Small and medium factories load machines, pack parts and tend test benches by hand, in places where there is no room for a fence. They need a six-axis collaborative robot arm that one technician can set to a new job and that works beside people. The buyer runs the arms in two shifts and repairs them on site, so one failed part must not mean sending the arm away.

The arm bolts to an existing plate and takes existing grippers. Motion control, supply and emergency stop are in a separate cabinet, which feeds the arm through one 12 mm cable. Nothing may hang outside the arm where it could catch on a fixture or a sleeve. On loss of power the arm must hold its load in any position. The cell is assessed to ISO 10218-2 and ISO/TS 15066.

The maker is a robot builder with its own machining, fabrication, electronics and assembly. Its regional suppliers offer castings, forgings, pressings, plastics, composites, profiles and drive components.

| Need | Target or limit |
|---|---|
| Payload with gripper | 5 kg, centred up to 100 mm off the tool face |
| Reach, shoulder axis to last joint's axis | at least 800 mm |
| Speed of each joint | 180°/s |
| Turning range | ±140° at every joint, ±300° at the last |
| Repeatability | ±0.1 mm |
| Mass | at most 30 kg, for two people to lift |
| Foot with cable outlet | within a 200 mm circle |
| Mounting plate | four M8 on a 146 mm circle, two 8 mm dowels midway between them |
| Tool face | ISO 9409-1-50-4-M6 |
| Tool supply | 24 V, 0.6 A, six-pole M8 socket |
| Supply | 48 V DC, 600 W lasting |
| Sealing | IP54 |
| Repair of a joint's electronics, or of what holds its load | arm in place, hand tools, 60 minutes |
| Volume | 500 a year |

## Design

## Reach without a straight elbow

An arm that only just reaches 800 mm would work there with its elbow straight, where small tool movements ask for very fast joints. I choose 425 mm from shoulder to elbow, 400 mm to the first wrist axis and 102 mm on to the last one: 927 mm in all. With the tool pointing down 800 mm out and the wrist level with the shoulder, the elbow is still about 64° short of straight.

Upper arm and forearm could share one plane, but then they would collide when folded. I set the planes 120 mm apart, so the forearm passes beside the upper arm and comes back almost over the base.

## What the stretched arm asks of each joint

The worst shoulder load has the arm level and the wrist turned so that the payload lies farthest out. Its lever is 425 + 400 + √(102² + 196²) = 1,046 mm, which gives 5 × 9.81 × 1.046 = 51 N m. The links add about 70 N m by estimate, so the shoulder must hold 121 N m.

At the first wrist axis the payload is 102 mm to one side and 196 mm out, a lever of 221 mm and 10.8 N m. With the wrist's own weight it comes to about 12.3 N m.

One joint size throughout would simplify spares. But the large joint's gear, motor and brake weigh 2.5 kg against 0.6 kg for the small ones. Three more large joints at the wrist would add 3 × 1.9 × 9.81 × 0.825 = 46 N m at the shoulder, making 167 in all, more than its motor can give for long. So there are two sizes, three joints of each. An offset wrist lets its three joints be alike; a wrist whose axes meet in one point would need housings of different shapes.

## A joint with a hole through it

Cables must stay inside and the last joint turns at least ±300°, so every joint is hollow. An aluminium tube, 15 mm or 8 mm in bore, runs from the output flange back to the drive board. It carries the wires and also brings the output angle to the read head.

A planetary gear has backlash, which at 1 m costs the repeatability. I use strain wave gears of size 25 and 14 with built-in crossed roller bearings. The ratio of 101 turns 180°/s into 3,030 rpm at the motor.

The large motor gives 1.8 N m. Less 0.15 for seal and bearings, that is 1.65 × 101 × 0.8 = 133 N m; I rate it at 130, with 190 at peak. The small motor gives (0.35 − 0.05) × 101 × 0.8 = 24 N m. The large gear bears 140 N m as a mean, but its life is rated at 87; the small one bears 14 and is rated at 10. A larger gear would widen the large housings, as the 110 mm gear already fills one of 124 mm. The shorter life at full stretch stays open until the buyer has answered.

Spring-applied brakes hold 2.4 × 101 = 242 N m and 0.3 × 101 = 30 N m, at least twice the static loads.

## Joining links that have no room for a flange

Where two joints meet, a key could reach axial screws only on a flange wider than the joint. Instead, each output flange enters a socket in the next link, and screws come in from the side. They slant 10°, so tightening draws the flange onto the socket's floor. Sixteen M4 at 4.5 kN press with 16 × 4.5 × sin 10° = 12.5 kN, and the joint stays shut up to 12.5 × 46.5 / 2 = 290 N m of bending, against a 190 N m peak. Eight M3 do the same at the wrist, up to 46 N m. A 10 mm rubber band covers the heads.

## Tubes for stiffness

The upper arm is a 90 × 3.5 mm tube of 6061-T6, the forearm 76 × 3 mm. Stress is small: at the upper tube's thinned ends, 190 N m gives 12 MPa, or about 37 beside a pin's hole, against a fatigue strength near 97. Stiffness sets the diameters. The payload bends the tool down by 0.16 mm through the upper tube and 0.07 mm through the forearm tube.

Welding would soften and distort the ends. The tubes are bonded, with a 0.2 mm glue gap between two centring lands, and cross pins back up the bond. The upper tube ends in collars, which eight M5 screws hold to each housing. The forearm bends through a cast elbow fitting and ends in a turned plug.

## Housings, caps and turned parts at 500 arms a year

The T-shaped housings join two crossing bores, a motor sleeve and a way for wires. Milling them from solid would remove most of the block and still not reach behind the port's ring. They are gravity die cast in A356 with sand cores, with 4 mm and 3.5 mm outer walls, then milled where parts seat. Pressure die casting doesn't suit the sand cores.

The caps, 1,500 of each size, are injection moulded in PC-ABS, with drafted walls and ribs inside that centre them. Base, collars, plug, tool flange and the joints' round parts are turned. Output flanges are 7075-T6 for their short threads; motor shafts are 42CrMo4, hardened at the seal track. Gears, motors, brakes, encoder sets, bearings and seals are bought.

## One chain of wires

Each drive board has two bus sockets, so seven harness sections link the cabinet to the tool's board. Motors and brakes have separate 48 V rails. When the cabinet cuts both, no motor can keep a brake open. The cable enters the base neck through an M20 gland, above the foot.

## Keeping dust and splashes out

Foam gaskets close caps and base cover. At each turning seam a foam ring presses an acetal ring onto a ledge of the housing. O-rings seal the gears and collars. A threaded port in the elbow fitting allows a leak test.

## Building and opening it

Each joint is built and run on the bench. The links are then coupled from the base outward, the wires plugged in, and bands and caps fitted last.

For a repair, four screws free the cap. Board, encoder bracket, encoder rings and brake come out in that order; set screws let the rings slide off. In the small joints the bus plug doesn't pass the tube, so its contacts must come out of their shell first. That makes the repair slower there, and with a brake out the arm must be propped. The arm must come with a stand that holds the link before the brake is loosened; its strength is to be worked out.

## Check against the brief

- **Payload:** 5 kg for long isn't shown: the shoulder's 121 N m lies 7% under its rated 130, with link weights and gear efficiency estimated. Both must be measured before release, and a shortfall takes a stronger motor. Full gear life is missed. At 100 mm the wrist sees 12.3 N m against 10 rated, which leaves about (10/12.3)³ = 54% of the life if held throughout. Up to 40 mm off the face it stays at about 10 N m. The shoulder's 121 N m also exceeds its gear's life rating of 87. Full life takes larger gears and wider joints; would planned gear changes suit the buyer instead? How many years of two shifts the gears last has to be worked out from the buyer's cycles.
- **Reach:** met, 927 mm against 800.
- **Speed and supply:** 180°/s is met joint by joint, bar the shoulder at full stretch: the wrist takes (12.3 / 80.8 + 0.05) × 317 = 64 W of its motor's 100, and the elbow carries less than the shoulder. Lifting at full stretch takes 121 × 3.14 = 380 W at the shoulder alone, before losses, so 600 W won't drive all joints at full load together; the controller must add up their draw and slow them together to stay within it, which is to be tested. Gear and seal alone raise the shoulder's lift to 380 / 0.8 + 0.15 × 317 rad/s = 523 W, and motor losses, brakes and boards come on top, so its full speed there must still be checked against the supply.
- **Range:** met by the joints themselves, at least ±160° against ±140°, and ±360° against ±300° at the last one. On a flat table the shoulder misses it: the elbow touches down with the upper arm 7° below level, at about ±97°. For ±140° it needs a pedestal as slim as the foot and over 425 × sin 50° + 62 − 114 = 274 mm high. With the elbow bent inward by 110°, though, the wrist's axis is 474 mm from the shoulder's, and the wrist would meet the table from about 47° on. Clearing that takes 474 + 39 − 114 = 399 mm, and the wrist would strike so tall a pedestal from about 110° on, so its shape and the poses to bar have to be worked out. Dipping past the foot, the upper arm would also strike the cable's bend on one side, so the controller must bar it there. There are no hard stops, so the controller needs a safety-rated limit on each joint's range. With the wrist folded back, the last cap would strike the forearm, so the controller must keep them apart. The wires' life in twist is to be tested.
- **Repeatability:** to be tested. One encoder step is 2π × 1,046 / 2¹⁹ = 0.013 mm at the payload.
- **Mass:** met by estimate, 21 kg; adding up the links gives 23 kg, against 30.
- **Foot:** met, a 173 mm circle against 200 takes in the gland, though not the cable's bend. All other wires run inside, but the tool socket stands 8 mm proud, and a way for the gripper's lead that can't catch has to be worked out.
- **Plate and tool face:** met: four 9 mm holes and two 8 mm ones midway on 146 mm; four M6 on 50 mm, spigot 63 mm, recess 31.5 mm.
- **Tool supply:** socket fitted; output to be tested.
- **Holding without power:** met by the brakes' ratings, 242 N m against 121 and 30 against 12.3.
- **IP54 and repair time:** to be tested. Changing a brake with the arm in place is missed until there is a stand to prop it. Gears, motors and tubes are changed on site with their joint or link, which is screwed on.
- **Work beside people:** to be tested. The folded forearm comes within 30 mm of the elbow's collar, and the dipped elbow can touch a flat table; a hand can be caught in either gap. Safety there rests on contact sensing, and on releasing single brakes from the cabinet. As either gap closes, a safety-rated limit in the controller must cap the joint's speed and any torque beyond what its load needs. Its values wait for the clamping forces, which are to be measured in both gaps to ISO/TS 15066. The cell's assessment to ISO 10218-2 is still to be made.
- **Volume:** the processes suit 500 a year.

## To do next

The model that follows has no stand, pedestal or larger gears; all five points hold up its release.

1. Design and load-test the stand.
2. Measure the squeeze in both gaps at the elbow.
3. Work out the pedestal.
4. Ask about gear life.
5. Weigh the links and measure the gears' efficiency.

design.py (build123d, millimetres) builds the pieces and their assembly, and ends with product, the parts list, where each made piece names the folder of its shop programs. Its other words: bodies: what moves as one, the first standing still; joins: how the copies of a body hold; joints: a tree, each at 0 in the pose drawn; couples: gears, screws, belts and cables; order: each copy with the way it comes from, and how far; show: about six seconds of the product at work; stands: false if it is held, hung or bolted down; mounted: what a wall, door or bench holds; yearly: how many are made in a year; spec: the ratings, loads, sizes and flows of such a product; drives: what moves each axis; tools: tool points with their payload; unit: two parts of one bought reducer or screw; harnesses: wires and cables with their ends, holds and runs, cut to length; tolerances: datums, sizes and fits that matter, by piece. Part 1 of 3:

FILE: design.py
"""Six-axis collaborative arm, 5 kg payload: three large and three small hollow joints, two tubes, base and tool flange."""
from collections import defaultdict, namedtuple
from dataclasses import dataclass
from functools import cache
from math import cos, pi, radians, sqrt, tan

from build123d import *


# ---------------------------------------------------------------- links and pose
SHOULDER_HEIGHT = 114
UPPER_ARM = 425
FOREARM = 400
FOREARM_OFFSET = 120  # between the planes of upper arm and forearm
BASE_ANGLE, SHOULDER_ANGLE, ELBOW_ANGLE = 37, -3.5, 109.5
WRIST_ANGLES = -46.5, -59.5, -48

# ---------------------------------------------------------------- common to all joints
PITCH = {2: 0.4, 3: 0.5, 4: 0.7, 5: 0.8, 6: 1, 8: 1, 20: 1.5}
COUNTERSINK = {3: 6.8}  # for ISO 10642 heads
LEAD = 0.5  # lead-in chamfer
SLIP = 0.02  # a spigot's radius under its bore's; the pilots inside a joint have their bore's size, and only the play of their bands
SNUG = 0.005  # the same for the couplings and the encoder rings
PRESS = 0.005  # a pressed journal's radius over its bore's
BOND, LAND = 0.2, 3  # the tubes' laps: a step that holds the epoxy, between two lands that centre them
RIM_SLANT = 15
BAND_WIDTH, BAND_WALL, BAND_STRETCH = 10, 1.5, 0.8
RUN_GAP = 0.8  # between a housing and the next link's lip and band
LIP_LENGTH, SOCKET_DEPTH = BAND_WIDTH, 2  # coupling under the band
RADIAL_Z, RADIAL_SLANT = 4.6, 10  # its screws climb toward the joint, so that they draw the flange onto the socket's floor
ROWS, ROW_PITCH, HEAD_SUNK = 4, 14, 0.3  # they stand side by side in rows, each drilled and driven from one direction
DOWEL_D, DOWEL_LENGTH, DOWEL_SUNK, DOWEL_ANGLE = 3, 8, 5, 360 / 32
PORT_WEB = 36  # width of the metal that joins the small housing's port ring to its barrel
SLIDE_THICK = 2
SPRING_ROOM = 1.5
RING_TRACK, RING_HEIGHT, RING_SCREW, RING_SCREW_Z = 2.5, 5.5, 3, 3.7  # encoder rings, and the M2 set screw in their hub
SKIRT, FOOT, FOOT_PILOT, ROOF, WINDOW, BOSS_D = 2, 3.2, 2.2, 6, 24, 7  # encoder bracket
FOOT_ANGLES = 30, 155, 205, 330  # its screws, which let it on one way only
BOARD_THICK, BOARD_GAP, PAD_THICK = 1.6, 3, 2.5  # the transistors, 1 high, squeeze the gap pad by a fifth
SPACER, PILLAR_AF, STUD, LONG_STUD = 6, 5.5, 6, 8
HEAD_WIDTH, HEAD_DEPTH, HEAD_HEIGHT, HEAD_PEGS, HEAD_PEG_D = 16, 8, 10.5, 12, 2  # read head
GASKET_FREE, GASKET_FITTED = 3, 2.1  # all foam rings
SEAM_FOAM_WIDTH = 3.5
WASHER_D, WASHER_BORE, WASHER_THICK = 7, 3.2, 0.5  # under the cap screws
CAP_DRAFT, CAP_SEAT_D, CAP_SEAT_DEPTH = 4, 7.4, 1.2
LUG_THICK, LUG_REACH, LUG_PLAY, LUG_DRAFT = 1, 3.5, 0.15, 0.5  # centre the cap in its housing, and pass knocks on to it
LUG_ANGLES = [22.5 + 45 * k for k in range(8)]


@dataclass(eq=False)
class JointSize:
    """One size of joint. Its z runs along the axis toward the cap, x toward the side port, from where the two axes cross."""
    name: str
    r: float  # barrel
    out: float  # to the output end
    port: float  # to the side port's face
    port_r: float
    wall: float
    rim: float  # the slanted rim, on the axis
    relief_r: float  # the arched relief on each flank
    relief_top: float
    relief_depth: float
    top: float  # of the cap
    cap_wall: float
    cap_edge: float
    bead: float  # height of the bead round the cap's rim
    bead_out: float
    rib_pitch: float
    ribs: int
    groove: tuple  # width and depth between the ribs
    panel: tuple  # plain field amid the ribs
    pillar: float  # half the square of the cap screws
    screw: int  # thread of gear and coupling
    count: int  # screws of output flange and coupling
    gear_count: int
    screw_lengths: tuple  # gear, output flange, coupling, brake
    spigot_r: float
    throat_r: float
    throat: float
    dowel_r: float
    gear_r: float
    gear_circle: float
    race_r: float
    race_h: float
    spline_r: float
    spline_circle: float
    spline_h: float
    flex_r: float
    flex_h: float
    pilot_r: float
    cord: float
    plate: float
    bulkhead: float
    stator_r: float
    rotor_r: float
    stack: float
    coil: float
    slots: int
    poles: int
    sleeve_r: float
    boss_r: float
    bearing: tuple  # bore radius, outer radius, width
    spring: tuple  # wave washer: inner radius, outer radius, strip, free height, newtons when fitted
    tube_bearing: tuple
    seat_r: float
    seal: tuple  # shaft radius, outer radius, width
    shaft_bore_r: float
    tube_r: float
    tube_wall: float
    tube_press: float  # its radius over that of its seat in the output flange
    brake_r: float
    brake_h: float
    ring_r: float
    cap_pillar: float
    deck_r: float  # brake plate, bracket and board
    deck_flat: float
    bridge: float  # y of the board's row of transistors
    pad: tuple  # the gap pad under it

    def __post_init__(self):
        self.end = RUN_GAP - self.out
        self.coupling = -self.out - BAND_WIDTH
        self.flange_face = self.coupling - SOCKET_DEPTH
        self.front_bearing = -self.out - 0.5 - self.bearing[2]
        self.race = -self.out + self.spline_h
        self.flex = self.race + 1 + self.race_h
        self.adapter = self.flex + self.flex_h
        self.floor = self.adapter + self.plate
        self.well = self.floor + self.bulkhead
        self.stack_start = self.floor + self.plate + 1 + self.coil
        self.stack_end = self.stack_start + self.stack
        self.sleeve = self.stack_end + self.coil + 4
        self.rear_bearing = self.stack_end + 1
        self.spring_seat = self.rear_bearing + self.bearing[2] + SPRING_ROOM
        self.brake = self.sleeve + self.plate - 1
        self.plate_top = self.brake + 3.5
        self.plate_seat = self.sleeve + 2.3
        self.brake_top = self.brake + self.brake_h
        self.motor_ring = self.brake_top + 1
        self.output_ring = self.motor_ring + RING_HEIGHT + 1
        self.roof = self.output_ring + RING_HEIGHT + 1
        self.roof_top = self.roof + ROOF
        self.head_seat = self.roof + 2.8
        self.board = self.roof_top + BOARD_GAP
        self.pillar_top = self.board + BOARD_THICK + self.cap_pillar
        self.skirt_r = self.sleeve_r - 6.5
        self.tube_foot = self.front_bearing - 1
        self.tube_start = self.tube_foot - 8.5
        self.tube_seat_r = self.tube_bearing[0]
        self.tube_bore_r = self.tube_r - self.tube_wall
        self.bush_r = self.tube_bore_r + 1.5
        self.room_r = self.gear_r + 0.5
        self.rebate_r = self.room_r + 1.5
        self.lip_r = self.port_r - BAND_WALL
        self.slide = GASKET_FITTED - self.out
        self.rebate = self.slide + SLIDE_THICK
        self.neck_r = self.stator_r - 2
        self.brake_circle = self.brake_r - 3
        self.cam_flat = self.seat_r - 0.7
        self.brake_flat = self.bearing[0] - 0.9
        self.nose_r = self.bearing[0] - 0.5
        self.head_y = -self.ring_r - 0.5 - HEAD_DEPTH / 2


LARGE = JointSize(
    "Large", r=62, out=61, port=70, port_r=60, wall=4, rim=45, relief_r=57, relief_top=-26, relief_depth=1,
    top=81, cap_wall=2.5, cap_edge=5, bead=6, bead_out=1.5, rib_pitch=7, ribs=16, groove=(2.4, 0.8), panel=(28, 72), pillar=34,
    screw=4, count=16, gear_count=12, screw_lengths=(35, 25, 10, 20), spigot_r=50, throat_r=43, throat=15.5, dowel_r=46.5,
    gear_r=55, gear_circle=51, race_r=43.5, race_h=21, spline_r=42.5, spline_circle=38.5, spline_h=12, flex_r=32, flex_h=3, pilot_r=45, cord=1.5,
    plate=4, bulkhead=9, stator_r=42.5, rotor_r=27, stack=26, coil=4, slots=18, poles=16, sleeve_r=45.5, boss_r=4.5,
    bearing=(12.5, 18.5, 7), spring=(15.25, 18.25, 0.5, 2.1, 160), tube_bearing=(8.5, 13, 5), seat_r=13.5, seal=(16, 21, 7),
    shaft_bore_r=10.25, tube_r=9.5, tube_wall=2, tube_press=0.02,
    brake_r=34, brake_h=15, ring_r=17, cap_pillar=11, deck_r=53, deck_flat=43, bridge=26.5, pad=(54, 8))
SMALL = JointSize(
    "Small", r=39, out=44, port=48, port_r=38, wall=3.5, rim=36, relief_r=42, relief_top=-22, relief_depth=0.6,
    top=68, cap_wall=2, cap_edge=3.5, bead=5, bead_out=0.7, rib_pitch=5, ribs=14, groove=(1.8, 0.6), panel=(20, 44), pillar=20,
    screw=3, count=8, gear_count=8, screw_lengths=(25, 20, 8, 16), spigot_r=30, throat_r=23.5, throat=9, dowel_r=26.8,
    gear_r=35, gear_circle=32, race_r=26.5, race_h=13, spline_r=25, spline_circle=22, spline_h=8, flex_r=18, flex_h=2.5, pilot_r=27, cord=1,
    plate=3, bulkhead=7, stator_r=25, rotor_r=15, stack=13, coil=3.5, slots=12, poles=10, sleeve_r=28.5, boss_r=3.5,
    bearing=(7.5, 12, 5), spring=(9.5, 11.5, 0.3, 1.9, 60), tube_bearing=(5, 9.5, 5), seat_r=8.5, seal=(10, 14, 4),
    shaft_bore_r=5.65, tube_r=5.25, tube_wall=1.25, tube_press=0.01,
    brake_r=19, brake_h=12, ring_r=11, cap_pillar=14, deck_r=32.5, deck_flat=28.5, bridge=16, pad=(32, 5))

# ---------------------------------------------------------------- base
BASE_R, BASE_THICK, BASE_FOOT_R = 85, 14, 63
BASE_NECK = SHOULDER_HEIGHT + LARGE.coupling
BOLT_CIRCLE_R, BOLT_D, BASE_DOWEL_D = 73, 9, 8
COVER_R, COVER_THICK, COVER_SUNK, COVER_CIRCLE = 66, 3, 3.5, 60.5
LEDGE_R, LEDGE_Z, EARTH_R, EARTH_ANGLE = 54, 12, 49, 180
BASE_SEAL_R, BASE_SEAL_Z = 57.8, COVER_SUNK + GASKET_FITTED  # rebate for the cover's gasket, inside its screws
BASE_GASKET_RADII = BASE_SEAL_R - 0.3, LEDGE_R
GLAND_ANGLE, GLAND_Z, GLAND_SEAT, GLAND_LENGTH = 270, 29, 58.5, 28
GLAND_AF, GLAND_SPOT_D = 22, 26  # the hexagon's corners turn inside the spot face, and clear of the foot
CABLE_D = 12

# ---------------------------------------------------------------- arms
UPPER_TUBE_R, UPPER_TUBE_WALL, UPPER_TUBE_SEAT_R = 45, 3.5, 44.5
COLLAR_LENGTH, COLLAR_FLOOR, COLLAR_SPIGOT_R, COLLAR_SPIGOT = 35, 1, 46, 5
COLLAR_CORD, COLLAR_GROOVE = 1.5, 2.1  # O-ring in the chamfer of the port
COLLAR_CIRCLE, COLLAR_SEAT, SCALLOP_D, SCALLOP_ANGLE = 52, 8.5, 9, 15
COLLAR_PIN_Z = 6  # the pin's hole lies a little further from the seam, to leave a wall in the tube
COLLAR_PIN_ANGLES, FORE_PIN_ANGLES = (0, 175), (-30, 30)
UPPER_TUBE_LENGTH, UPPER_LAP = UPPER_ARM - 2 * (LARGE.port + COLLAR_FLOOR), COLLAR_LENGTH - COLLAR_FLOOR + 0.3
FORE_TUBE_R, FORE_TUBE_WALL, FORE_SEAT_R, FORE_LAP = 38, 3, 35.5, 25
ELBOW_REACH, ELBOW_RIM = 84, 7
ELBOW_DROP = FOREARM_OFFSET + LARGE.coupling
# Round sections of the elbow fitting, each from a point on the inside of the bend to one on the outside: (x, depth, x, depth)
ELBOW_ROWS = [(60, ELBOW_RIM, -60, ELBOW_RIM), (60.3, 8.6, -54, 24), (61.5, 10, -38, 46), (64.5, 10.8, -12, 66), (69.5, 11, 20, 80), (75.5, 11, 52, 86),
              (ELBOW_REACH - 2, ELBOW_DROP - FORE_TUBE_R, ELBOW_REACH - 2, ELBOW_DROP + FORE_TUBE_R)]
ELBOW_BORE_R = 30
PLUG_SHOULDER, PLUG_WALL = BAND_WIDTH + 6, 3.5
FORE_TUBE_LENGTH = FOREARM - ELBOW_REACH - SMALL.port - PLUG_SHOULDER

# ---------------------------------------------------------------- tool flange: ISO 9409-1-50-4-M6
TOOL_LENGTH, TOOL_STEP, TOOL_BEVEL = 42, 6.5, 1.5
ISO_SPIGOT_R, ISO_RECESS_R, ISO_RECESS_DEPTH, ISO_CIRCLE_R, ISO_PIN_D = 31.5, 15.75, 10, 25, 6
TOOL_EARTH_Z, TOOL_EARTH_SEAT = 37.5, 36.8
TOOL_FLOOR, TOOL_PILLAR_R, TOOL_BOARD_R, TOOL_SOCKET_Z, TOOL_SOCKET_SEAT = 14, 18.5, 22.5, 31, 37


# ================================================================ features
Holes = namedtuple("Holes", "kind d depth places")  # kind: drill, flat (counterbore), sink (for a countersunk screw), tap or ream; each place's z points out of the metal


def circle_of(r, count, z, start=0, down=False):
    """Places on a bolt circle, facing +z or -z."""
    return [Rot(0, 0, start + 360 * k / count) * Pos(r, 0, z) * Rot(180 * down, 0, 0) for k in range(count)]


def spokes(r, count, z, start=0):
    """Places round a barrel, facing outward."""
    return [Rot(0, 0, start + 360 * k / count) * Pos(r, 0, z) * Rot(0, 90, 0) for k in range(count)]


def pillar_places(j, z):
    return [Pos(x * j.pillar, y * j.pillar, z) for x, y in ((1, 1), (-1, 1), (-1, -1), (1, -1))]


def foot_places(j, z, down=False):
    return [circle_of(j.sleeve_r - 3, 1, z, angle, down)[0] for angle in FOOT_ANGLES]


def pin_places(r, z, angles):
    return [spokes(r, 1, z, angle)[0] for angle in angles]


def coupling_places(j, lift=0):
    """The seats of a coupling's screws, or places so far out along their axes. The threads fall between the output flange's own screws."""
    in_row = j.count // ROWS
    across = [ROW_PITCH * (k - (in_row - 1) / 2) for k in range(in_row)]
    seat = Rot(0, 90 + RADIAL_SLANT, 0) * Pos(0, 0, lift - j.screw - HEAD_SUNK)
    return [row * Pos(sqrt(j.lip_r ** 2 - (abs(y) + head_d(j.screw) / 2) ** 2), y, RADIAL_Z) * seat for row in circle_of(0, ROWS, 0, 45 + 180 / j.count) for y in across]


def dowel_place(j, z, down=False):
    return circle_of(j.dowel_r, 1, z, DOWEL_ANGLE, down)


def clearance(thread):
    return {3: 3.4, 4: 4.5, 5: 5.5}[thread]


def sunk(thread):
    """How far a countersunk head lies under the face."""
    return (COUNTERSINK[thread] - 2.24 * thread) / 2


def head_d(thread):
    return 1.5 * thread + 1


def half_section(profile):
    """The face to revolve about z. A corner (r, z, c) has a chamfer c, or a radius -c."""
    with BuildSketch() as section:
        with BuildLine():
            Polyline([p[:2] for p in profile], close=True)
        make_face()
        for r, z, size in (p for p in profile if len(p) == 3):
            corner = section.vertices().sort_by_distance((r, z, 0))[0]
            if size > 0:
                chamfer(corner, size)
            else:
                fillet(corner, -size)
    return Plane.XZ * section.face()


def ring(inner, outer, z0, z1):
    return half_section([(inner, z0), (outer, z0), (outer, z1), (inner, z1)])


def hole_section(kind, d, depth):
    """A tapped or reamed hole is drilled deeper than it is finished, and ends in the drill's point."""
    if kind == "flat":
        return ring(0, d / 2, -depth, 0)
    if kind == "sink":
        r, rim_r = clearance(d) / 2, COUNTERSINK[d] / 2
        return half_section([(0, 1), (rim_r + 1, 1), (r, r - rim_r), (r, -depth), (0, -depth)])
    core, more = {"drill": (d, 0), "ream": (d - 0.2, 1), "tap": (d - PITCH.get(d, 0), 2 * PITCH.get(d, 0))}[kind]
    step = [(core / 2, -depth), (core / 2, -depth - more)] if more else []
    return half_section([(0, 0), (d / 2, 0), (d / 2, -depth), *step, (0, -depth - more - 0.3 * core)])


def cut_holes(table):
    """Cuts a table of Holes out of the part that is being built."""
    for kind, d, depth, places in table:
        tool = Solid.revolve(hole_section(kind, d, depth), 360, Axis.Z)
        add([at * tool for at in places], mode=Mode.SUBTRACT)


def port_frame(j):
    """The coupling on a housing's side port: z points out of the port."""
    return Location(Plane((j.port, 0, 0), (0, 0, 1), (1, 0, 0)))


def rim_plane(j, lift=0):
    return Plane(Pos(0, 0, j.rim + lift) * Rot(0, -RIM_SLANT, 0))


def socket_profile(j, z=0):
    """Lip and bore that take an output flange, from the band's edge inward."""
    return [(j.lip_r, z), (j.lip_r, z + LIP_LENGTH), (j.spigot_r, z + LIP_LENGTH, LEAD), (j.spigot_r, z - SOCKET_DEPTH)]


def socket_seats(j, at):
    """Counterbores and holes for a coupling's screws."""
    depth = 2 * j.screw + 1
    return [Holes("flat", head_d(j.screw) + 0.5, depth, [at * p for p in coupling_places(j, depth)]),
            Holes("drill", clearance(j.screw), j.screw + 2, [at * p for p in coupling_places(j)])]


def socket_holes(j, at):
    return [*socket_seats(j, at), Holes("ream", DOWEL_D + 0.1, DOWEL_LENGTH - DOWEL_SUNK + 0.5, [at * p for p in dowel_place(j, -SOCKET_DEPTH)])]


def spigot_holes(j, z):
    """Slanted threads and dowel seat of an output flange whose coupling lies at z."""
    start = j.screw / 2 - 0.2
    return [Holes("tap", j.screw, j.screw_lengths[2] + 1.6 * PITCH[j.screw] - start, [Pos(0, 0, z) * p for p in coupling_places(j, -start)]),
            Holes("ream", DOWEL_D - 0.02, DOWEL_SUNK, dowel_place(j, z - SOCKET_DEPTH, down=True))]


def pin_holes(r, z, angles, wall, at=Pos()):
    """Seats of a lap's cross pins."""
    return [Holes("ream", DOWEL_D - 0.02, wall + 0.5, [at * p for p in pin_places(r, z, angles)])]


def tube_ends(length):
    """Both ends of a tube, each with its z pointing along it."""
    return Pos(), Pos(0, 0, length) * Rot(180, 0, 0)


def lap_spigot(r, root, tip):
    """The inner part of a lap, from its land to its tip."""
    step = root + (LAND if tip > root else -LAND)
    return [(r - SLIP, root), (r - SLIP, step), (r - SLIP - BOND, step), (r - SLIP - BOND, tip, LEAD)]


def lap_bore(r, mouth_z, floor):
    """The outer part of a lap, from its mouth to its land."""
    step = floor + (LAND if mouth_z > floor else -LAND)
    return [(r, mouth_z, LEAD), (r, step), (r - BOND, step), (r - BOND, floor)]


def add_socket(j, at):
    """Puts a coupling socket on the casting that is being built."""
    axis = Axis.Z.located(at)
    revolve(at * ring(j.throat_r, j.lip_r, 0, LIP_LENGTH), axis)
    revolve(at * mouth(j.spigot_r, LIP_LENGTH, -SOCKET_DEPTH), axis, mode=Mode.SUBTRACT)


def mouth(r, top, floor, lead=LEAD):
    """A bore with a lead-in at its top."""
    way = 1 if top > floor else -1
    return half_section([(0, floor), (r, floor), (r, top - way * lead), (r + lead, top), (0, top)])


def deck_outline(j):
    """Bracket and board: round, with three flats past which the wires rise."""
    with BuildSketch() as deck:
        Circle(j.deck_r)
        with Locations((j.deck_flat, 0)):
            Rectangle(2 * j.r, 2 * j.deck_flat, align=(Align.MAX, Align.CENTER), mode=Mode.INTERSECT)
    return deck.sketch


# ================================================================ housings
@cache
def housing_skin(j, stock=0, port_stock=0):
    """The T, solid. The stocks lengthen its ends for the casting."""
    with BuildPart() as skin:
        Cylinder(j.r, 4 * j.r, rotation=(0, 0, 180))
        with BuildSketch(Plane((0, 0, 0), (0, 0, 1), (1, 0, 0))):
            Circle(j.port_r)
        extrude(amount=2 * j.port)
        fillet([e for e in skin.edges() if e.geom_type not in (GeomType.LINE, GeomType.CIRCLE)], 3)
        split(bisect_by=Plane.XY.offset(j.end - stock), keep=Keep.TOP)
        split(bisect_by=Plane.YZ.offset(j.port + port_stock), keep=Keep.BOTTOM)
        split(bisect_by=rim_plane(j, stock), keep=Keep.BOTTOM)
        with BuildPart(mode=Mode.SUBTRACT):  # arched relief on both flanks
            with BuildSketch(Plane.XZ):
                with Locations((0, j.relief_top - j.relief_r)):
                    Circle(j.relief_r - j.r * tan(radians(3)))
            extrude(amount=j.r + 2, both=True, taper=-3)
            revolve(ring(j.r - j.relief_depth, j.r + 1, j.end - stock - 1, 0), Axis.Z, mode=Mode.INTERSECT)
            with BuildSketch(Plane.YZ):
                Circle(j.port_r + 2)
            extrude(amount=j.port, mode=Mode.SUBTRACT)
    return skin.part


@cache
def housing_well(j, stock=0):
    """The cored room round the motor sleeve, from the side port up to the cap."""
    with BuildPart() as well:
        room_r, back = j.port_r - j.wall - 1, j.r / 2 - j.port
        revolve(port_frame(j) * half_section([(0, back), (room_r, back), (room_r, -j.throat, -2), (j.throat_r, -j.throat, -2), (j.throat_r, j.r), (0, j.r)]), Axis.X)
        revolve(ring(0, j.r - 1, -j.r - 1, j.well), Axis.Z, mode=Mode.SUBTRACT)
        if j is SMALL:  # ring and barrel are one where they come too close for a sand core
            with BuildSketch(Plane.YZ):
                Rectangle(PORT_WEB, j.port_r, align=(Align.CENTER, Align.MAX))
                Circle(j.throat_r, mode=Mode.SUBTRACT)
            extrude(amount=j.port, mode=Mode.SUBTRACT)
            fillet([e for e in well.edges(Select.NEW) if abs(Vector((e @ 0.5).X, (e @ 0.5).Y).length - j.r + 1) < 0.01], 1.5)
        wall_r, seat = j.r - j.wall, j.sleeve + 2.5  # from here up, the wall is machined for the cap's lugs
        revolve(half_section([(0, j.well), (wall_r, j.well, -2), (wall_r, seat), (wall_r - 0.8 * stock, seat + 2), (wall_r - 0.8 * stock, j.top), (0, j.top)]), Axis.Z)
        with BuildPart(mode=Mode.SUBTRACT) as sleeve:
            with BuildSketch(Plane.XY.offset(j.well)) as plan:
                Circle(j.sleeve_r)
                with PolarLocations(j.pillar * 2 ** 0.5 - 5, 4, start_angle=45):  # ribs that take the brake plate's screws
                    SlotCenterToCenter(10, 2 * j.boss_r)
                fillet([v for v in plan.vertices() if abs(Vector(v).length - j.sleeve_r) < 0.01 and abs(v.Y) > 1], 3)
            extrude(amount=j.sleeve + stock - j.well)
            revolve(ring(0, j.r, j.well - 1, j.well), Axis.Z)
            fillet(sleeve.faces().filter_by(Plane.XY).sort_by(Axis.Z)[1].inner_wires().edges(), 1.5)
    return well.part


def housing_holes(j):
    return [Holes("tap", j.screw, j.bulkhead + 2, circle_of(j.gear_circle, j.gear_count, j.floor, gear_start(j), down=True)),
            Holes("tap", 3, 7, pillar_places(j, j.sleeve))]


def gear_start(j):
    """The gear's screws lie between the sleeve's ribs."""
    return 45 + 180 / j.gear_count


@cache
def housing(j):
    with BuildPart() as part:
        add(housing_skin(j))
        add(housing_well(j), mode=Mode.SUBTRACT)
        revolve(half_section([(0, j.end), (j.rebate_r, j.end), (j.rebate_r, j.rebate), (j.room_r, j.rebate), (j.room_r, j.floor),
                              (j.stator_r, j.floor, LEAD), (j.stator_r, j.stack_end), (j.neck_r, j.stack_end), (j.neck_r, j.sleeve + 1), (0, j.sleeve + 1)]),
                Axis.Z, mode=Mode.SUBTRACT)
        cut_holes(housing_holes(j))
    return part.part


def coupled_housing(j):
    with BuildPart() as part:
        add(housing(j))
        add_socket(j, port_frame(j))
        cut_holes(socket_holes(j, port_frame(j)))
    return part.part


def make_base_joint_housing():
    return coupled_housing(LARGE)


def make_wrist_housing():
    return coupled_housing(SMALL)


def collar_screw_places(z):
    return circle_of(COLLAR_CIRCLE, 4, z, SCALLOP_ANGLE) + circle_of(COLLAR_CIRCLE, 4, z, -SCALLOP_ANGLE)


ARM_PORT_HOLES = [Holes("tap", 5, 9, [port_frame(LARGE) * p for p in collar_screw_places(0)]),
                  Holes("ream", DOWEL_D - 0.02, DOWEL_SUNK, [port_frame(LARGE) * Pos(0, COLLAR_CIRCLE, 0)])]


def make_arm_joint_housing():
    with BuildPart() as part:
        add(housing(LARGE))
        revolve(port_frame(LARGE) * mouth(COLLAR_SPIGOT_R, 0, -COLLAR_SPIGOT - 1, COLLAR_GROOVE), Axis.X, mode=Mode.SUBTRACT)
        cut_holes(ARM_PORT_HOLES)
    return part.part


# ================================================================ caps, gaskets, bands
def cap_cone(j, out, top, edge=0):
    """The cap's drafted wall, set off toward the port so that the slanted rim is centred on the barrel."""
    slope = tan(radians(CAP_DRAFT))
    r = j.r + 0.7 - j.bead_out + out
    corner = (r - (top - j.rim) * slope, top, -edge)[:3 if edge else 2]
    shift = Pos(j.r * tan(radians(RIM_SLANT)) * slope, 0, 0)
    return shift * Solid.revolve(half_section([(0, 0), (r + j.rim * slope, 0), corner, (0, top)]), 360, Axis.Z)


def cap_lug(j):
    """A drafted rib that runs down the cap's wall and reaches into the housing; its z counts from the housing's rim."""
    face, back, rim = j.r - j.wall - LUG_PLAY, j.deck_r + 1, GASKET_FITTED + 1
    with BuildPart() as lug:
        with BuildSketch(Plane.XY.offset(-LUG_REACH)), Locations((back, 0)):
            Rectangle(j.r, LUG_THICK, align=(Align.MIN, Align.CENTER))
        extrude(amount=j.top, taper=-LUG_DRAFT)
        with BuildSketch(Plane.XZ):
            Polygon((0, -LUG_REACH), (face - 0.7, -LUG_REACH), (face - 0.05, 1.5 - LUG_REACH), (face + 0.05, rim), (j.r, rim), (j.r, j.top), (0, j.top), align=None)
        extrude(amount=LUG_THICK + 1, both=True, mode=Mode.INTERSECT)
    return lug.part


def cap(j):
    width, depth = j.groove
    ceiling, lug = j.top - depth / 2 - j.cap_wall, cap_lug(j)
    with BuildPart() as part:
        add(cap_cone(j, j.bead_out, j.top))
        split(bisect_by=rim_plane(j, GASKET_FITTED + j.bead), keep=Keep.BOTTOM)
        fillet(part.faces().filter_by(GeomType.PLANE).sort_by(Axis.Z)[-1].edges(), 0.8 * j.bead_out)
        add(cap_cone(j, 0, j.top, j.cap_edge))
        split(bisect_by=rim_plane(j, GASKET_FITTED), keep=Keep.TOP)
        add(cap_cone(j, -j.cap_wall, ceiling, j.cap_edge - j.cap_wall), mode=Mode.SUBTRACT)
        with BuildPart(mode=Mode.SUBTRACT):  # grooves between the ribs
            with BuildSketch(Plane.XZ):
                with Locations((0, j.top - depth)), GridLocations(j.rib_pitch, 1, j.ribs, 1):
                    Polygon((-width / 2 + depth / 2, 0), (width / 2 - depth / 2, 0), (width / 2 + depth / 2, 2 * depth), (-width / 2 - depth / 2, 2 * depth), align=None)
            extrude(amount=j.r, both=True)
            with BuildSketch(Plane.XY.offset(j.top - 2 * depth)):
                Rectangle(*j.panel)
            extrude(amount=4 * depth, mode=Mode.SUBTRACT)
        with BuildPart():
            with Locations([Rot(0, 0, a) * Pos(0, 0, j.rim + (j.r - j.wall) * cos(radians(a)) * tan(radians(RIM_SLANT))) for a in LUG_ANGLES]):
                add(lug)
            add(cap_cone(j, -0.8 * j.cap_wall, ceiling + 0.5, j.cap_edge - 0.8 * j.cap_wall), mode=Mode.INTERSECT)
        with Locations(pillar_places(j, j.pillar_top)):  # bosses that bear on the pillars
            Cone(4.2, 4.8, ceiling + 0.5 - j.pillar_top, align=(Align.CENTER, Align.CENTER, Align.MIN))
        cut_holes([Holes("flat", CAP_SEAT_D, CAP_SEAT_DEPTH, pillar_places(j, j.top)), Holes("flat", clearance(3), 8, pillar_places(j, j.top))])
    return part.part


def gasket_radii(j):
    return j.r - 0.3, j.r - j.wall + 0.2


def cap_gasket(j):
    """Two half rounds and two short straights follow the slanted rim."""
    outer, inner = gasket_radii(j)
    with BuildPart() as part:
        with BuildSketch():
            SlotCenterToCenter(gasket_stretch(j), 2 * outer)
            SlotCenterToCenter(gasket_stretch(j), 2 * inner, mode=Mode.SUBTRACT)
        extrude(amount=GASKET_FREE)
    return part.part


def gasket_stretch(j):
    return round(2 * j.r * (1 / cos(radians(RIM_SLANT)) - 1) - 0.4, 1)


def band(j):
    """Drawn as moulded; stretched over its lip, it stands as much further out as it here overlaps it."""
    bore_r = j.lip_r - BAND_STRETCH
    with BuildPart() as part:
        revolve(half_section([(bore_r, 0), (j.port_r, 0, -0.5), (j.port_r, BAND_WIDTH, -0.5), (bore_r, BAND_WIDTH)]), Axis.Z)
    return part.part


# ================================================================ made parts inside a joint
def output_flange_profile(j):
    rim_r, top, relief_r = j.spigot_r - SNUG, 3 - j.out, j.bearing[1] - 1.8
    return [(j.tube_seat_r, j.tube_start), (j.tube_r + 3, j.tube_start, LEAD), (j.tube_r + 3, j.flange_face), (rim_r, j.flange_face, LEAD), (rim_r, top, LEAD),
            (j.spline_r, top, LEAD), (j.spline_r, -j.out), (j.bearing[1], -j.out, LEAD), (j.bearing[1], j.front_bearing),
            (relief_r, j.front_bearing), (relief_r, j.tube_foot), (j.tube_seat_r, j.tube_foot)]


def flange_screw_seat(j):
    return j.race + 1.5 * j.screw + 0.5 - j.screw_lengths[1]


def output_flange_holes(j):
    mouths = circle_of(j.spline_circle, j.count, j.flange_face, 180 / j.count, down=True)
    return [Holes("drill", clearance(j.screw), -j.out - j.flange_face + 0.5, mouths),
            Holes("flat", head_d(j.screw) + 0.5, flange_screw_seat(j) - j.flange_face, mouths), *spigot_holes(j, j.coupling)]


def output_flange(j):
    with BuildPart() as part:
        revolve(half_section(output_flange_profile(j)), Axis.Z)
        cut_holes(output_flange_holes(j))
    return part.part


def adapter_plate_profile(j):
    low, top, bore_r = j.adapter - 1.2, j.floor + j.plate, j.seal[0] + 1.5
    return [(bore_r, low), (j.pilot_r, low, 0.3), (j.pilot_r, j.adapter), (j.gear_r, j.adapter, 0.3), (j.gear_r, j.floor, LEAD),
            (j.stator_r, j.floor), (j.stator_r, top, LEAD), (j.seal[1], top, LEAD), (j.seal[1], top - j.seal[2]), (bore_r, top - j.seal[2])]


def adapter_plate_holes(j):
    return [Holes("drill", clearance(j.screw), j.plate + 0.5, circle_of(j.gear_circle, j.gear_count, j.floor, gear_start(j)))]


def adapter_plate(j):
    with BuildPart() as part:
        revolve(half_section(adapter_plate_profile(j)), Axis.Z)
        cut_holes(adapter_plate_holes(j))
    return part.part


def motor_shaft_profile(j):
    journal, seat, width = j.bearing[0] + PRESS, j.seat_r - SLIP, j.bearing[2]
    hub, end = j.bearing[0] - 0.1, j.motor_ring + RING_HEIGHT
    return [(j.shaft_bore_r, j.front_bearing), (journal, j.front_bearing, LEAD), (journal, j.front_bearing + width),  # front bearing
            (j.seat_r + PRESS, j.front_bearing + width, 0.3), (j.seat_r + PRESS, j.race),  # wave generator
            (j.seal[0], j.race, LEAD), (j.seal[0], j.stack_start, 0.3),  # seal track
            (seat, j.stack_start), (seat, j.rear_bearing, 0.3),  # rotor
            (journal, j.rear_bearing), (journal, j.rear_bearing + width), (hub, j.rear_bearing + width + 1),  # rear bearing
            (hub, j.motor_ring, 0.1), (j.nose_r, j.motor_ring), (j.nose_r, end, 0.3), (j.shaft_bore_r, end)]  # brake, encoder ring


def shaft_flats(j):
    """Distance from the axis, from and to: the flats that drive wave generator and brake disc."""
    return [(j.cam_flat, j.front_bearing, j.race), (j.brake_flat, j.brake, j.motor_ring + RING_HEIGHT)]


def motor_shaft(j):
    with BuildPart() as part:
        revolve(half_section(motor_shaft_profile(j)), Axis.Z)
        for x, z0, z1 in shaft_flats(j):
            with Locations((x, 0, z0)):
                Box(5, 2 * j.seal[0], z1 - z0, align=(Align.MIN, Align.CENTER, Align.MIN), mode=Mode.SUBTRACT)
    return part.part


def brake_plate_profile(j):
    seat_r, seat_end, hub_r = j.bearing[1], j.spring_seat, j.bearing[1] + 3
    return [(seat_r, j.rear_bearing, LEAD), (hub_r, j.rear_bearing, LEAD), (hub_r, j.sleeve - 3), (j.neck_r, j.sleeve - 3, LEAD), (j.neck_r, j.sleeve),
            (j.deck_r, j.sleeve, 0.3), (j.deck_r, j.plate_top, 0.3), (j.skirt_r, j.plate_top, 0.3), (j.skirt_r, j.brake + 1),
            (j.brake_r + 0.05, j.brake + 1, 0.3), (j.brake_r + 0.05, j.brake), (seat_r - 3, j.brake), (seat_r - 3, seat_end), (seat_r, seat_end)]


def brake_plate_holes(j):
    thick, mouths = j.plate_top - j.sleeve, pillar_places(j, j.plate_top)
    return [Holes("drill", clearance(3), thick + 0.5, mouths), Holes("flat", head_d(3) + 0.5, j.plate_top - j.plate_seat, mouths),
            Holes("tap", 3, thick + 1, foot_places(j, j.plate_top)), Holes("tap", 3, j.plate + 3.5, circle_of(j.brake_circle, 3, j.brake, 90))]


LEAD_NOTCH = 10  # way of the motor's leads


def brake_plate(j):
    with BuildPart() as part:
        revolve(half_section(brake_plate_profile(j)), Axis.Z)
        with BuildSketch(Plane.XY.offset(j.rear_bearing)):
            with Locations((j.sleeve_r, 0)):
                Rectangle(j.r, 2 * j.r, align=(Align.MIN, Align.CENTER))
            with Locations((0, j.brake_r + 0.5)):
                RectangleRounded(LEAD_NOTCH, j.r, 2.5, align=(Align.CENTER, Align.MIN))
        extrude(amount=j.plate_top - j.rear_bearing, mode=Mode.SUBTRACT)
        cut_holes(brake_plate_holes(j))
    return part.part


def cable_tube_profile(j):
    """One step stops on the output flange, and the output encoder's ring stops on the other."""
    return [(j.tube_bore_r, j.tube_start, -0.4), (j.tube_seat_r + j.tube_press, j.tube_start, 0.3), (j.tube_seat_r + j.tube_press, j.tube_foot), (j.tube_r, j.tube_foot),
            (j.tube_r, j.output_ring), (j.tube_seat_r, j.output_ring), (j.tube_seat_r, j.roof_top, 0.3), (j.tube_bore_r, j.roof_top, -0.4)]


def cable_tube(j):
    with BuildPart() as part:
        revolve(half_section(cable_tube_profile(j)), Axis.Z)
    return part.part


BARB, BARB_LENGTH, BUSH_RIM = 0.2, 1.5, 1.2
SLIT, SLIT_SLANT = 1.5, 30  # lets the bush close under a finger; slanted, so that no wire slips into it


def tube_bush_profile(j):
    """Lines the board's hole: the wires bend over its rounded mouth, clear of the tube's turning edge."""
    r, tip, top = j.bush_r, j.board - BARB_LENGTH, j.board + BOARD_THICK
    return [(j.tube_bore_r, tip, -0.5), (r - 0.2, tip), (r + BARB, j.board - 0.3), (r + BARB, top), (r + BUSH_RIM, top), (r + BUSH_RIM, top + BUSH_RIM, 0.3),
            (j.tube_bore_r, top + BUSH_RIM, -1.5)]


def slit_place(j):
    """The middle of the bush's slit, as far out as its rim; z points outward."""
    return spokes(j.bush_r + BUSH_RIM, 1, j.board + (BOARD_THICK + BUSH_RIM - BARB_LENGTH) / 2)[0]


def tube_bush(j):
    with BuildPart() as part:
        revolve(half_section(tube_bush_profile(j)), Axis.Z)
        revolve(ring(j.bush_r, j.bush_r + 1, j.board, j.board + BOARD_THICK), Axis.Z, mode=Mode.SUBTRACT)  # snaps into the board
        with BuildSketch(Plane(slit_place(j))):
            Rectangle(2 * j.bush_r, SLIT, rotation=SLIT_SLANT)
        extrude(amount=-j.bush_r, mode=Mode.SUBTRACT)
    return part.part


def sliding_ring_profile(j):
    """Closes the turning seam: a foam ring on the next link's lip carries it round, and presses it on the housing's ledge."""
    inner, outer, back = j.spigot_r + 0.3, j.rebate_r - 0.3, j.slide + SLIDE_THICK
    return [(inner, j.slide, 0.3), (outer, j.slide), (outer, back), (inner, back)]


def sliding_ring(j):
    with BuildPart() as part:
        revolve(half_section(sliding_ring_profile(j)), Axis.Z)
    return part.part


def foam_ring(outer, inner):
    with BuildPart() as part:
        with BuildSketch():
            Circle(outer)
            Circle(inner, mode=Mode.SUBTRACT)
        extrude(amount=GASKET_FREE)
    return part.part


def seam_gasket_radii(j):
    return j.rebate_r - 0.7, j.rebate_r - 0.7 - SEAM_FOAM_WIDTH


def encoder_bracket_profile(j):
    """A cup over the brake, centred in the brake plate. Its roof holds the cable tube's bearing and the read head to each other, and leads the board's heat away."""
    seat_r, width = j.tube_bearing[1] - PRESS, j.tube_bearing[2]
    bore_r, low, rim_r = j.skirt_r - SKIRT, j.plate_top - FOOT_PILOT, j.deck_r - BOSS_D - 2
    return [(bore_r, low), (j.skirt_r, low, 0.3), (j.skirt_r, j.plate_top), (j.sleeve_r, j.plate_top, 0.3), (j.sleeve_r, j.roof), (j.deck_r, j.roof, 0.3), (j.deck_r, j.board),
            (rim_r, j.board), (rim_r, j.roof_top), (seat_r - 1, j.roof_top), (seat_r - 1, j.roof + width), (seat_r, j.roof + width), (seat_r, j.roof, LEAD), (bore_r, j.roof)]


def encoder_bracket_holes(j):
    head = [Pos(0, j.head_y, j.roof_top)]
    return [Holes("tap", 3, BOARD_GAP + ROOF + 1, pillar_places(j, j.board)),
            Holes("drill", clearance(3), ROOF + 0.5, head), Holes("flat", head_d(3) + 0.5, j.roof_top - j.head_seat, head),
            Holes("ream", HEAD_PEG_D, ROOF + 0.5, [Pos(side * HEAD_PEGS / 2, 0, 0) * head[0] for side in (-1, 1)]),
            Holes("drill", head_d(3) + 0.5, ROOF + 0.5, foot_places(j, j.roof_top)),  # for the foot's screws and their driver
            Holes("drill", clearance(3), FOOT + 0.5, foot_places(j, j.plate_top, down=True))]


def encoder_bracket(j):
    with BuildPart() as part:
        revolve(half_section(encoder_bracket_profile(j)), Axis.Z)
        revolve(ring(j.skirt_r, j.r, j.plate_top + FOOT, j.roof), Axis.Z, mode=Mode.SUBTRACT)  # waist
        with BuildSketch(Plane.XY.offset(j.roof)):  # flats
            Circle(j.r)
            add(deck_outline(j), mode=Mode.SUBTRACT)
        extrude(amount=ROOF, mode=Mode.SUBTRACT)
        with BuildSketch(Plane.XY.offset(j.roof_top)):  # four bosses are left of the rim
            Circle(j.r)
            with Locations(pillar_places(j, 0)):
                Circle(BOSS_D / 2, mode=Mode.SUBTRACT)
        extrude(amount=BOARD_GAP, mode=Mode.SUBTRACT)
        with BuildSketch(Plane.XY.offset(j.roof)):  # windows for the leads
            Rectangle(WINDOW, 2 * j.r)
        extrude(amount=j.brake - j.roof, mode=Mode.SUBTRACT)
        cut_holes(encoder_bracket_holes(j))
    return part.part


BOARD_HOLE_D, BRAKE_PLUG_X, ENCODER_PLUG_X = 3.2, 8, -2
PEG_D, PEG_HOLES = 3, {LARGE: ((-39.3, 7.7), (20.2, 4.7)), SMALL: ()}  # x and pitch, for the Micro-Fit sockets
TIE_HOLE_D, TIE_HOLES = 3, 7  # a tie before each bus socket keeps the wires' twist and pull off their plug
TUBE_TIE_X, PORT_TIE_X, TOOL_TIE_X = {LARGE: -19, SMALL: -12}, {LARGE: 38.5, SMALL: 25}, -7
MOTOR_WATTS, BRAKE_WATTS = {LARGE: 570, SMALL: 100}, {LARGE: 8, SMALL: 4}


def drive_board(j):
    with BuildPart() as part:
        with BuildSketch():
            add(deck_outline(j))
            Circle(j.bush_r, mode=Mode.SUBTRACT)
            with Locations(pillar_places(j, 0)):
                Circle(BOARD_HOLE_D / 2, mode=Mode.SUBTRACT)
            for x, pitch in PEG_HOLES[j]:
                with Locations((x, 0)), GridLocations(1, pitch, 1, 2):
                    Circle(PEG_D / 2, mode=Mode.SUBTRACT)
            with Locations((TUBE_TIE_X[j], 0), (PORT_TIE_X[j], 0)), GridLocations(1, TIE_HOLES, 1, 2):
                Circle(TIE_HOLE_D / 2, mode=Mode.SUBTRACT)
        extrude(amount=BOARD_THICK)
    return part.part


# ================================================================ bought units of a joint
def gear_holes(j, z, depth):
    return [Holes("flat", clearance(j.screw), depth, circle_of(j.gear_circle, j.gear_count, z, gear_start(j)))]


def o_ring_radii(j):
    """Centre lines of the O-rings in the flexspline's flange and in the circular spline."""
    return j.pilot_r + 1 + j.cord / 2, j.flex_r + j.cord * 1.5 - 0.5


def o_ring_groove(j, r, z, way):
    return ring(r - 0.65 * j.cord, r + 0.65 * j.cord, z, z + way * 0.8 * j.cord)


def flexspline(j):
    """Hat type; its teeth are the thicker rim."""
    inner, lip, brim = j.flex_r - 1, 1 - j.out, j.flex + 0.3
    with BuildPart() as part:
        revolve(half_section([(inner, lip), (j.flex_r - 0.05, lip), (j.flex_r - 0.05, j.race), (inner + 0.5, j.race + 1), (inner + 0.5, brim, -1), (j.pilot_r, brim),
                              (j.pilot_r, j.flex), (j.gear_r, j.flex), (j.gear_r, j.adapter), (j.pilot_r, j.adapter, LEAD), (j.pilot_r, brim + 0.5), (inner, brim + 0.5, -1.5)]), Axis.Z)
        revolve(o_ring_groove(j, o_ring_radii(j)[0], j.adapter, -1), Axis.Z, mode=Mode.SUBTRACT)
        cut_holes(gear_holes(j, j.adapter, j.flex_h))
    return part.part


def raceway(j, gap):
    """The V of the crossed rollers, which are drawn as one with the inner ring."""
    r, middle, size = j.race_r + gap, j.race + (j.race_h + 1) / 2, j.race_h / 6
    return [(r, middle - size), (r + size, middle), (r, middle + size)]


def roller_outer_ring(j):
    with BuildPart() as part:
        revolve(half_section([(j.race_r + 0.05, j.race + 1), *raceway(j, 0.05), (j.race_r + 0.05, j.flex), (j.gear_r, j.flex), (j.gear_r, j.race + 1, 0.2)]), Axis.Z)
        cut_holes(gear_holes(j, j.flex, j.race_h))
    return part.part


def inner_ring_holes(j):
    return [Holes("tap", j.screw, 2 * j.screw, circle_of(j.spline_circle, j.count, j.race, 180 / j.count, down=True))]


def roller_inner_ring(j):
    with BuildPart() as part:
        revolve(half_section([(j.flex_r + 1, j.race), (j.race_r, j.race), *raceway(j, 0), (j.race_r, j.flex - 1), (j.flex_r + 1, j.flex - 1)]), Axis.Z)
        cut_holes(inner_ring_holes(j))
    return part.part


def circular_spline(j):
    with BuildPart() as part:
        revolve(half_section([(j.flex_r, -j.out), (j.spline_r, -j.out, LEAD), (j.spline_r, j.race), (j.flex_r, j.race)]), Axis.Z)
        revolve(o_ring_groove(j, o_ring_radii(j)[1], -j.out, 1), Axis.Z, mode=Mode.SUBTRACT)
        cut_holes([Holes("flat", clearance(j.screw), j.spline_h, circle_of(j.spline_circle, j.count, j.race, 180 / j.count))])
    return part.part


def d_bore(r, flat):
    with BuildSketch() as bore:
        Circle(r)
        with Locations((flat + 0.02, 0)):
            Rectangle(r, 2 * r, align=(Align.MIN, Align.CENTER), mode=Mode.SUBTRACT)
    return bore.sketch


def wave_generator(j):
    """Cam and flexible ball bearing; the oval is drawn round."""
    low, outer = 1.5 - j.out, j.flex_r - 1.05
    with BuildPart() as part:
        revolve(half_section([(0, -j.out - 0.5), (j.seat_r + 0.4, -j.out - 0.5), (j.seat_r + 3, low), (outer, low, 0.3), (outer, j.race - 1.5, 0.3),
                              (j.seat_r + 3, j.race - 1.5), (j.seat_r + 3, j.race), (0, j.race)]), Axis.Z)
        for z in (low, j.race - 2.5):
            revolve(ring(0.8 * outer, 0.94 * outer, z, z + 1), Axis.Z, mode=Mode.SUBTRACT)
        extrude(d_bore(j.seat_r, j.cam_flat), amount=-2 * j.out, mode=Mode.SUBTRACT)
        revolve(mouth(j.seat_r, j.race, j.race - 1), Axis.Z, mode=Mode.SUBTRACT)
    return part.part


def stator(j):
    inner, outer = j.rotor_r + 0.5, j.neck_r - 1
    with BuildPart() as part:
        revolve(ring(inner, j.stator_r - SLIP, j.stack_start, j.stack_end), Axis.Z)
        with BuildSketch(Plane.XY.offset(j.stack_start - j.coil)):  # coil heads
            with PolarLocations((inner + outer) / 2 + 0.5, j.slots, start_angle=90):
                RectangleRounded(outer - inner - 1.5, 2 * pi * inner / j.slots - 0.5, 1.5)
        extrude(amount=j.stack + 2 * j.coil)
    return part.part


def rotor(j):
    with BuildPart() as part:
        revolve(half_section([(j.seat_r, j.stack_start, LEAD), (j.rotor_r, j.stack_start), (j.rotor_r, j.stack_end), (j.seat_r, j.stack_end)]), Axis.Z)
        with BuildSketch(Plane.XY.offset(j.stack_start)):  # gaps between the magnets
            with PolarLocations(j.rotor_r, j.poles):
                Rectangle(4, 1)
        extrude(amount=j.stack, mode=Mode.SUBTRACT)
    return part.part


def brake(j):
    """Friction plate, armature and magnet, drawn released."""
    with BuildPart() as part:
        revolve(half_section([(j.bearing[0] + 1, j.brake), (j.brake_r, j.brake, LEAD), (j.brake_r, j.brake_top), (j.bearing[0] + 1, j.brake_top)]), Axis.Z)
        revolve(ring(0, j.brake_r + 1, j.brake + 1.9, j.brake + 4.1), Axis.Z, mode=Mode.SUBTRACT)
        with Locations(circle_of(j.brake_circle, 3, j.brake + 3, 90)):  # distance sleeves
            Cylinder(2.85, 3)
        cut_holes([Holes("flat", clearance(3), j.brake_h, circle_of(j.brake_circle, 3, j.brake_top, 90))])
    return part.part


def brake_disc(j):
    with BuildPart() as part:
        with BuildSketch(Plane.XY.offset(j.brake + 2)):
            Circle(j.brake_circle - 4)
            add(d_bore(j.bearing[0] - 0.07, j.brake_flat), mode=Mode.SUBTRACT)
        extrude(amount=2)
    return part.part


def ring_holes(seat_r):
    return [Holes("flat", 2, RING_SCREW + 0.2, spokes(seat_r + RING_SCREW, 1, RING_SCREW_Z))]


def encoder_ring(j, seat_r):
    """The magnetic track on a hub with a set screw, so that it comes off for a change of brake or gear."""
    bore_r, hub_r = seat_r + SNUG, seat_r + RING_SCREW
    with BuildPart() as part:
        revolve(half_section([(bore_r, 0, 0.1), (j.ring_r, 0), (j.ring_r, RING_TRACK), (hub_r, RING_TRACK), (hub_r, RING_HEIGHT), (bore_r, RING_HEIGHT, 0.1)]), Axis.Z)
        cut_holes(ring_holes(seat_r))
    return part.part


READ_HEAD_HOLES = [Holes("tap", 3, 6, [Pos()])]


def make_encoder_read_head():
    with BuildPart() as part:
        with BuildSketch():
            RectangleRounded(HEAD_WIDTH, HEAD_DEPTH, 1)
        extrude(amount=-HEAD_HEIGHT)
        with BuildSketch(), GridLocations(HEAD_PEGS, 1, 2, 1):  # two pegs set the air gap
            Circle(HEAD_PEG_D / 2 - SLIP)
        extrude(amount=3)
        chamfer(part.edges().group_by(Axis.Z)[-1], 0.3)
        cut_holes(READ_HEAD_HOLES)
    return part.part


def gap_pad(j):
    with BuildPart() as part:
        Box(*j.pad, PAD_THICK, align=(Align.CENTER, Align.CENTER, Align.MIN))
    return part.part


def bearing_ring(sizes, outer):
    """Sealed on both sides, so the front one keeps the gear's grease out of the hollow shaft. Balls and seals are drawn as one with the outer ring."""
    bore_r, r, width = sizes
    parting = bore_r + 0.32 * (r - bore_r)
    seat, back = (r, parting + 0.2) if outer else (bore_r, parting)
    with BuildPart() as part:
        revolve(half_section([(seat, 0, 0.3), (back, 0), (back, width), (seat, width, 0.3)]), Axis.Z)
        with Locations((0, 0, width / 2)):  # the balls, and their groove in the inner ring
            Torus((bore_r + r) / 2, 0.28 * (r - bore_r) + (0 if outer else 0.05), mode=Mode.ADD if outer else Mode.SUBTRACT)
    return part.part


def wave_spring(j):
    """Preloads the shaft's bearings, and holds the shaft against the wave generator's thrust. It is drawn only 0.2 higher than its room, not at its free height."""
    inner_r, r, strip = j.spring[:3]
    rise = SPRING_ROOM + 0.2 - strip
    wave = [(r * k / 6, rise * (1 + cos(pi * k / 3)) / 2) for k in range(-7, 8)]
    with BuildPart() as part:
        with BuildSketch(Plane.XZ):
            with BuildLine():
                under, over = Spline(wave), Spline([(x, z + strip) for x, z in wave])
                Line(under @ 0, over @ 0)
                Line(under @ 1, over @ 1)
            make_face()
        extrude(amount=r + 1, both=True)
        revolve(ring(inner_r, r, -1, 3), Axis.Z, mode=Mode.INTERSECT)
    return part.part


def shaft_seal(j):
    shaft_r, r, width = j.seal
    with BuildPart() as part:
        revolve(half_section([(r + 0.1, 0), (r + 0.1, width), (shaft_r + 0.8, width), (shaft_r - 0.15, 0.35 * width), (shaft_r + 0.8, 0.2 * width),
                              (shaft_r + 1.8, width - 1.2), (r - 1.2, width - 1.2), (r - 1.2, 0)]), Axis.Z)
    return part.part


def o_ring(j, which):
    with BuildPart() as part:
        Torus(o_ring_radii(j)[which], j.cord / 2)
    return part.part

# ================================================================ base
BASE_PROFILE = [(COVER_R + 0.3, 0), (BASE_R, 0, LEAD), (BASE_R, BASE_THICK, -1.5), (BASE_FOOT_R, BASE_THICK, -3), (LARGE.port_r + 1, BASE_NECK, LEAD),
                *socket_profile(LARGE, BASE_NECK), (LARGE.throat_r, BASE_NECK - SOCKET_DEPTH), (LARGE.throat_r, LEDGE_Z, LEAD), (LEDGE_R, LEDGE_Z),
                (LEDGE_R, BASE_SEAL_Z), (BASE_SEAL_R, BASE_SEAL_Z), (BASE_SEAL_R, COVER_SUNK), (COVER_R + 0.3, COVER_SUNK)]
BASE_HOLES = [*socket_holes(LARGE, Pos(0, 0, BASE_NECK)),
              Holes("drill", BOLT_D, BASE_THICK + 0.5, circle_of(BOLT_CIRCLE_R, 4, 0, 45, down=True)),
              Holes("ream", BASE_DOWEL_D, BASE_THICK + 1, circle_of(BOLT_CIRCLE_R, 2, 0, down=True)),
              Holes("tap", 3, 6, circle_of(COVER_CIRCLE, 4, COVER_SUNK, 45, down=True)),
              Holes("tap", 4, 10, circle_of(EARTH_R, 1, LEDGE_Z, EARTH_ANGLE, down=True))]
GLAND_HOLES = [Holes("flat", GLAND_SPOT_D, 6, spokes(GLAND_SEAT + 6, 1, GLAND_Z, GLAND_ANGLE)), Holes("tap", 20, 20, spokes(GLAND_SEAT, 1, GLAND_Z, GLAND_ANGLE))]


def make_base():
    with BuildPart() as part:
        revolve(half_section(BASE_PROFILE), Axis.Z)
        cut_holes(BASE_HOLES + GLAND_HOLES)
    return part.part


COVER_HOLES = [Holes("sink", 3, COVER_THICK + 1, circle_of(COVER_CIRCLE, 4, COVER_THICK, 45))]


def make_base_cover():
    with BuildPart() as part:
        with BuildSketch():
            Circle(COVER_R)
        extrude(amount=COVER_THICK)
        cut_holes(COVER_HOLES)
    return part.part


def make_base_gasket():
    return foam_ring(*BASE_GASKET_RADII)


def make_cable_gland():
    r = GLAND_AF / 2 - 0.1
    with BuildPart() as part:
        revolve(half_section([(0, -9), (10, -9), (10, 0), (r, 0), (r, 5), (10, 5), (10, 12), (r, 12), (r, GLAND_LENGTH, -4), (0, GLAND_LENGTH)]), Axis.Z)
        for z, height in ((5, 4), (12, 10)):
            with BuildSketch(Plane.XY.offset(z)):
                RegularPolygon(GLAND_AF / 2, 6, major_radius=False, rotation=30)
            extrude(amount=height)
        Hole(CABLE_D / 2)
    return part.part


# ================================================================ upper arm and forearm
COLLAR_PROFILE = [(UPPER_TUBE_R - UPPER_TUBE_WALL, -COLLAR_SPIGOT, LEAD), (COLLAR_SPIGOT_R - SLIP, -COLLAR_SPIGOT, LEAD), (COLLAR_SPIGOT_R - SLIP, 0), (LARGE.port_r, 0, LEAD),
                  (LARGE.port_r, 14, -20), (UPPER_TUBE_R + 2, COLLAR_LENGTH - 2), (UPPER_TUBE_R + 2, COLLAR_LENGTH, LEAD),
                  *lap_bore(UPPER_TUBE_SEAT_R, COLLAR_LENGTH, COLLAR_FLOOR), (UPPER_TUBE_R - UPPER_TUBE_WALL, COLLAR_FLOOR)]
COLLAR_HOLES = [Holes("drill", clearance(5), COLLAR_SEAT + 1, [p * Rot(180, 0, 0) for p in collar_screw_places(0)]),
                Holes("ream", DOWEL_D + 0.1, DOWEL_LENGTH - DOWEL_SUNK + 0.5, circle_of(COLLAR_CIRCLE, 1, 0, 90, down=True)),
                Holes("flat", SCALLOP_D, COLLAR_LENGTH - COLLAR_SEAT, collar_screw_places(COLLAR_LENGTH)),
                *pin_holes(LARGE.port_r, COLLAR_PIN_Z, COLLAR_PIN_ANGLES, LARGE.port_r - UPPER_TUBE_SEAT_R)]


def make_collar():
    with BuildPart() as part:
        revolve(half_section(COLLAR_PROFILE), Axis.Z)
        cut_holes(COLLAR_HOLES)
    return part.part


def make_collar_o_ring():
    with BuildPart() as part:
        Torus(COLLAR_SPIGOT_R + COLLAR_CORD / 2 - 0.1, COLLAR_CORD / 2)
    return part.part


def upper_tube_profile():
    bore_r, lap, length = UPPER_TUBE_R - UPPER_TUBE_WALL, UPPER_LAP, UPPER_TUBE_LENGTH
    return [(bore_r, 0), *lap_spigot(UPPER_TUBE_SEAT_R, lap, 0)[::-1], (UPPER_TUBE_R, lap + 1), (UPPER_TUBE_R, length - lap - 1),
            *lap_spigot(UPPER_TUBE_SEAT_R, length - lap, length), (bore_r, length)]


UPPER_TUBE_HOLES = [holes for end in tube_ends(UPPER_TUBE_LENGTH) for holes in pin_holes(UPPER_TUBE_R, COLLAR_PIN_Z - COLLAR_FLOOR, COLLAR_PIN_ANGLES, UPPER_TUBE_WALL, end)]


def make_upper_arm_tube():
    with BuildPart() as part:
        revolve(half_section(upper_tube_profile()), Axis.Z)
        cut_holes(UPPER_TUBE_HOLES)
    return part.part


def elbow_section(row):
    inside, outside = Vector(row[0], 0, -row[1]), Vector(row[2], 0, -row[3])
    across = inside - outside
    plane = Plane((inside + outside) / 2, across, across.cross(Vector(0, 1, 0)))
    return Face(Wire([Edge.make_circle(across.length / 2, plane, start, start + 90) for start in range(0, 360, 90)]))


ELBOW_END = Location(Plane((ELBOW_REACH, 0, -ELBOW_DROP), (0, 0, -1), (1, 0, 0)))


@cache
def elbow_skin():
    with BuildPart() as skin:
        loft([elbow_section(row) for row in ELBOW_ROWS])
        extrude(elbow_section(ELBOW_ROWS[0]), amount=ELBOW_RIM, dir=(0, 0, 1))
        extrude(elbow_section(ELBOW_ROWS[-1]), amount=2, dir=(1, 0, 0))
    return skin.part


# The core of the elbow fitting, rows as above
ELBOW_CORE_ROWS = [(48, ELBOW_RIM + 2, -54, ELBOW_RIM + 2), (52, 12, -49.5, 23), (56, 14.5, -34.5, 43), (60, 16, -9.5, 62), (66, 16.5, 21, 75.5), (73, 17.5, 52, 80.5),
                   (ELBOW_REACH - 4, ELBOW_DROP - ELBOW_BORE_R, ELBOW_REACH - 4, ELBOW_DROP + ELBOW_BORE_R)]


@cache
def elbow_room():
    with BuildPart() as room:
        loft([elbow_section(row) for row in ELBOW_CORE_ROWS])
        extrude(elbow_section(ELBOW_CORE_ROWS[-1]), amount=FORE_LAP + 10, dir=(1, 0, 0))
        revolve(ring(0, LARGE.throat_r, -ELBOW_RIM - 2, LIP_LENGTH + 5), Axis.Z)
    return room.part


SET_SCREW_Z, SET_SCREW_ANGLE = -4.8, -4
TEST_PORT_HOLES = [Holes("tap", 4, 7, spokes(LARGE.port_r, 1, SET_SCREW_Z, SET_SCREW_ANGLE)),  # for the leak test
                   Holes("drill", 3.3, LARGE.port_r - LARGE.throat_r + 1, spokes(LARGE.port_r, 1, SET_SCREW_Z, SET_SCREW_ANGLE))]
ELBOW_PIN_HOLES = pin_holes(FORE_SEAT_R, FORE_LAP / 2, FORE_PIN_ANGLES, FORE_SEAT_R - ELBOW_BORE_R, ELBOW_END)
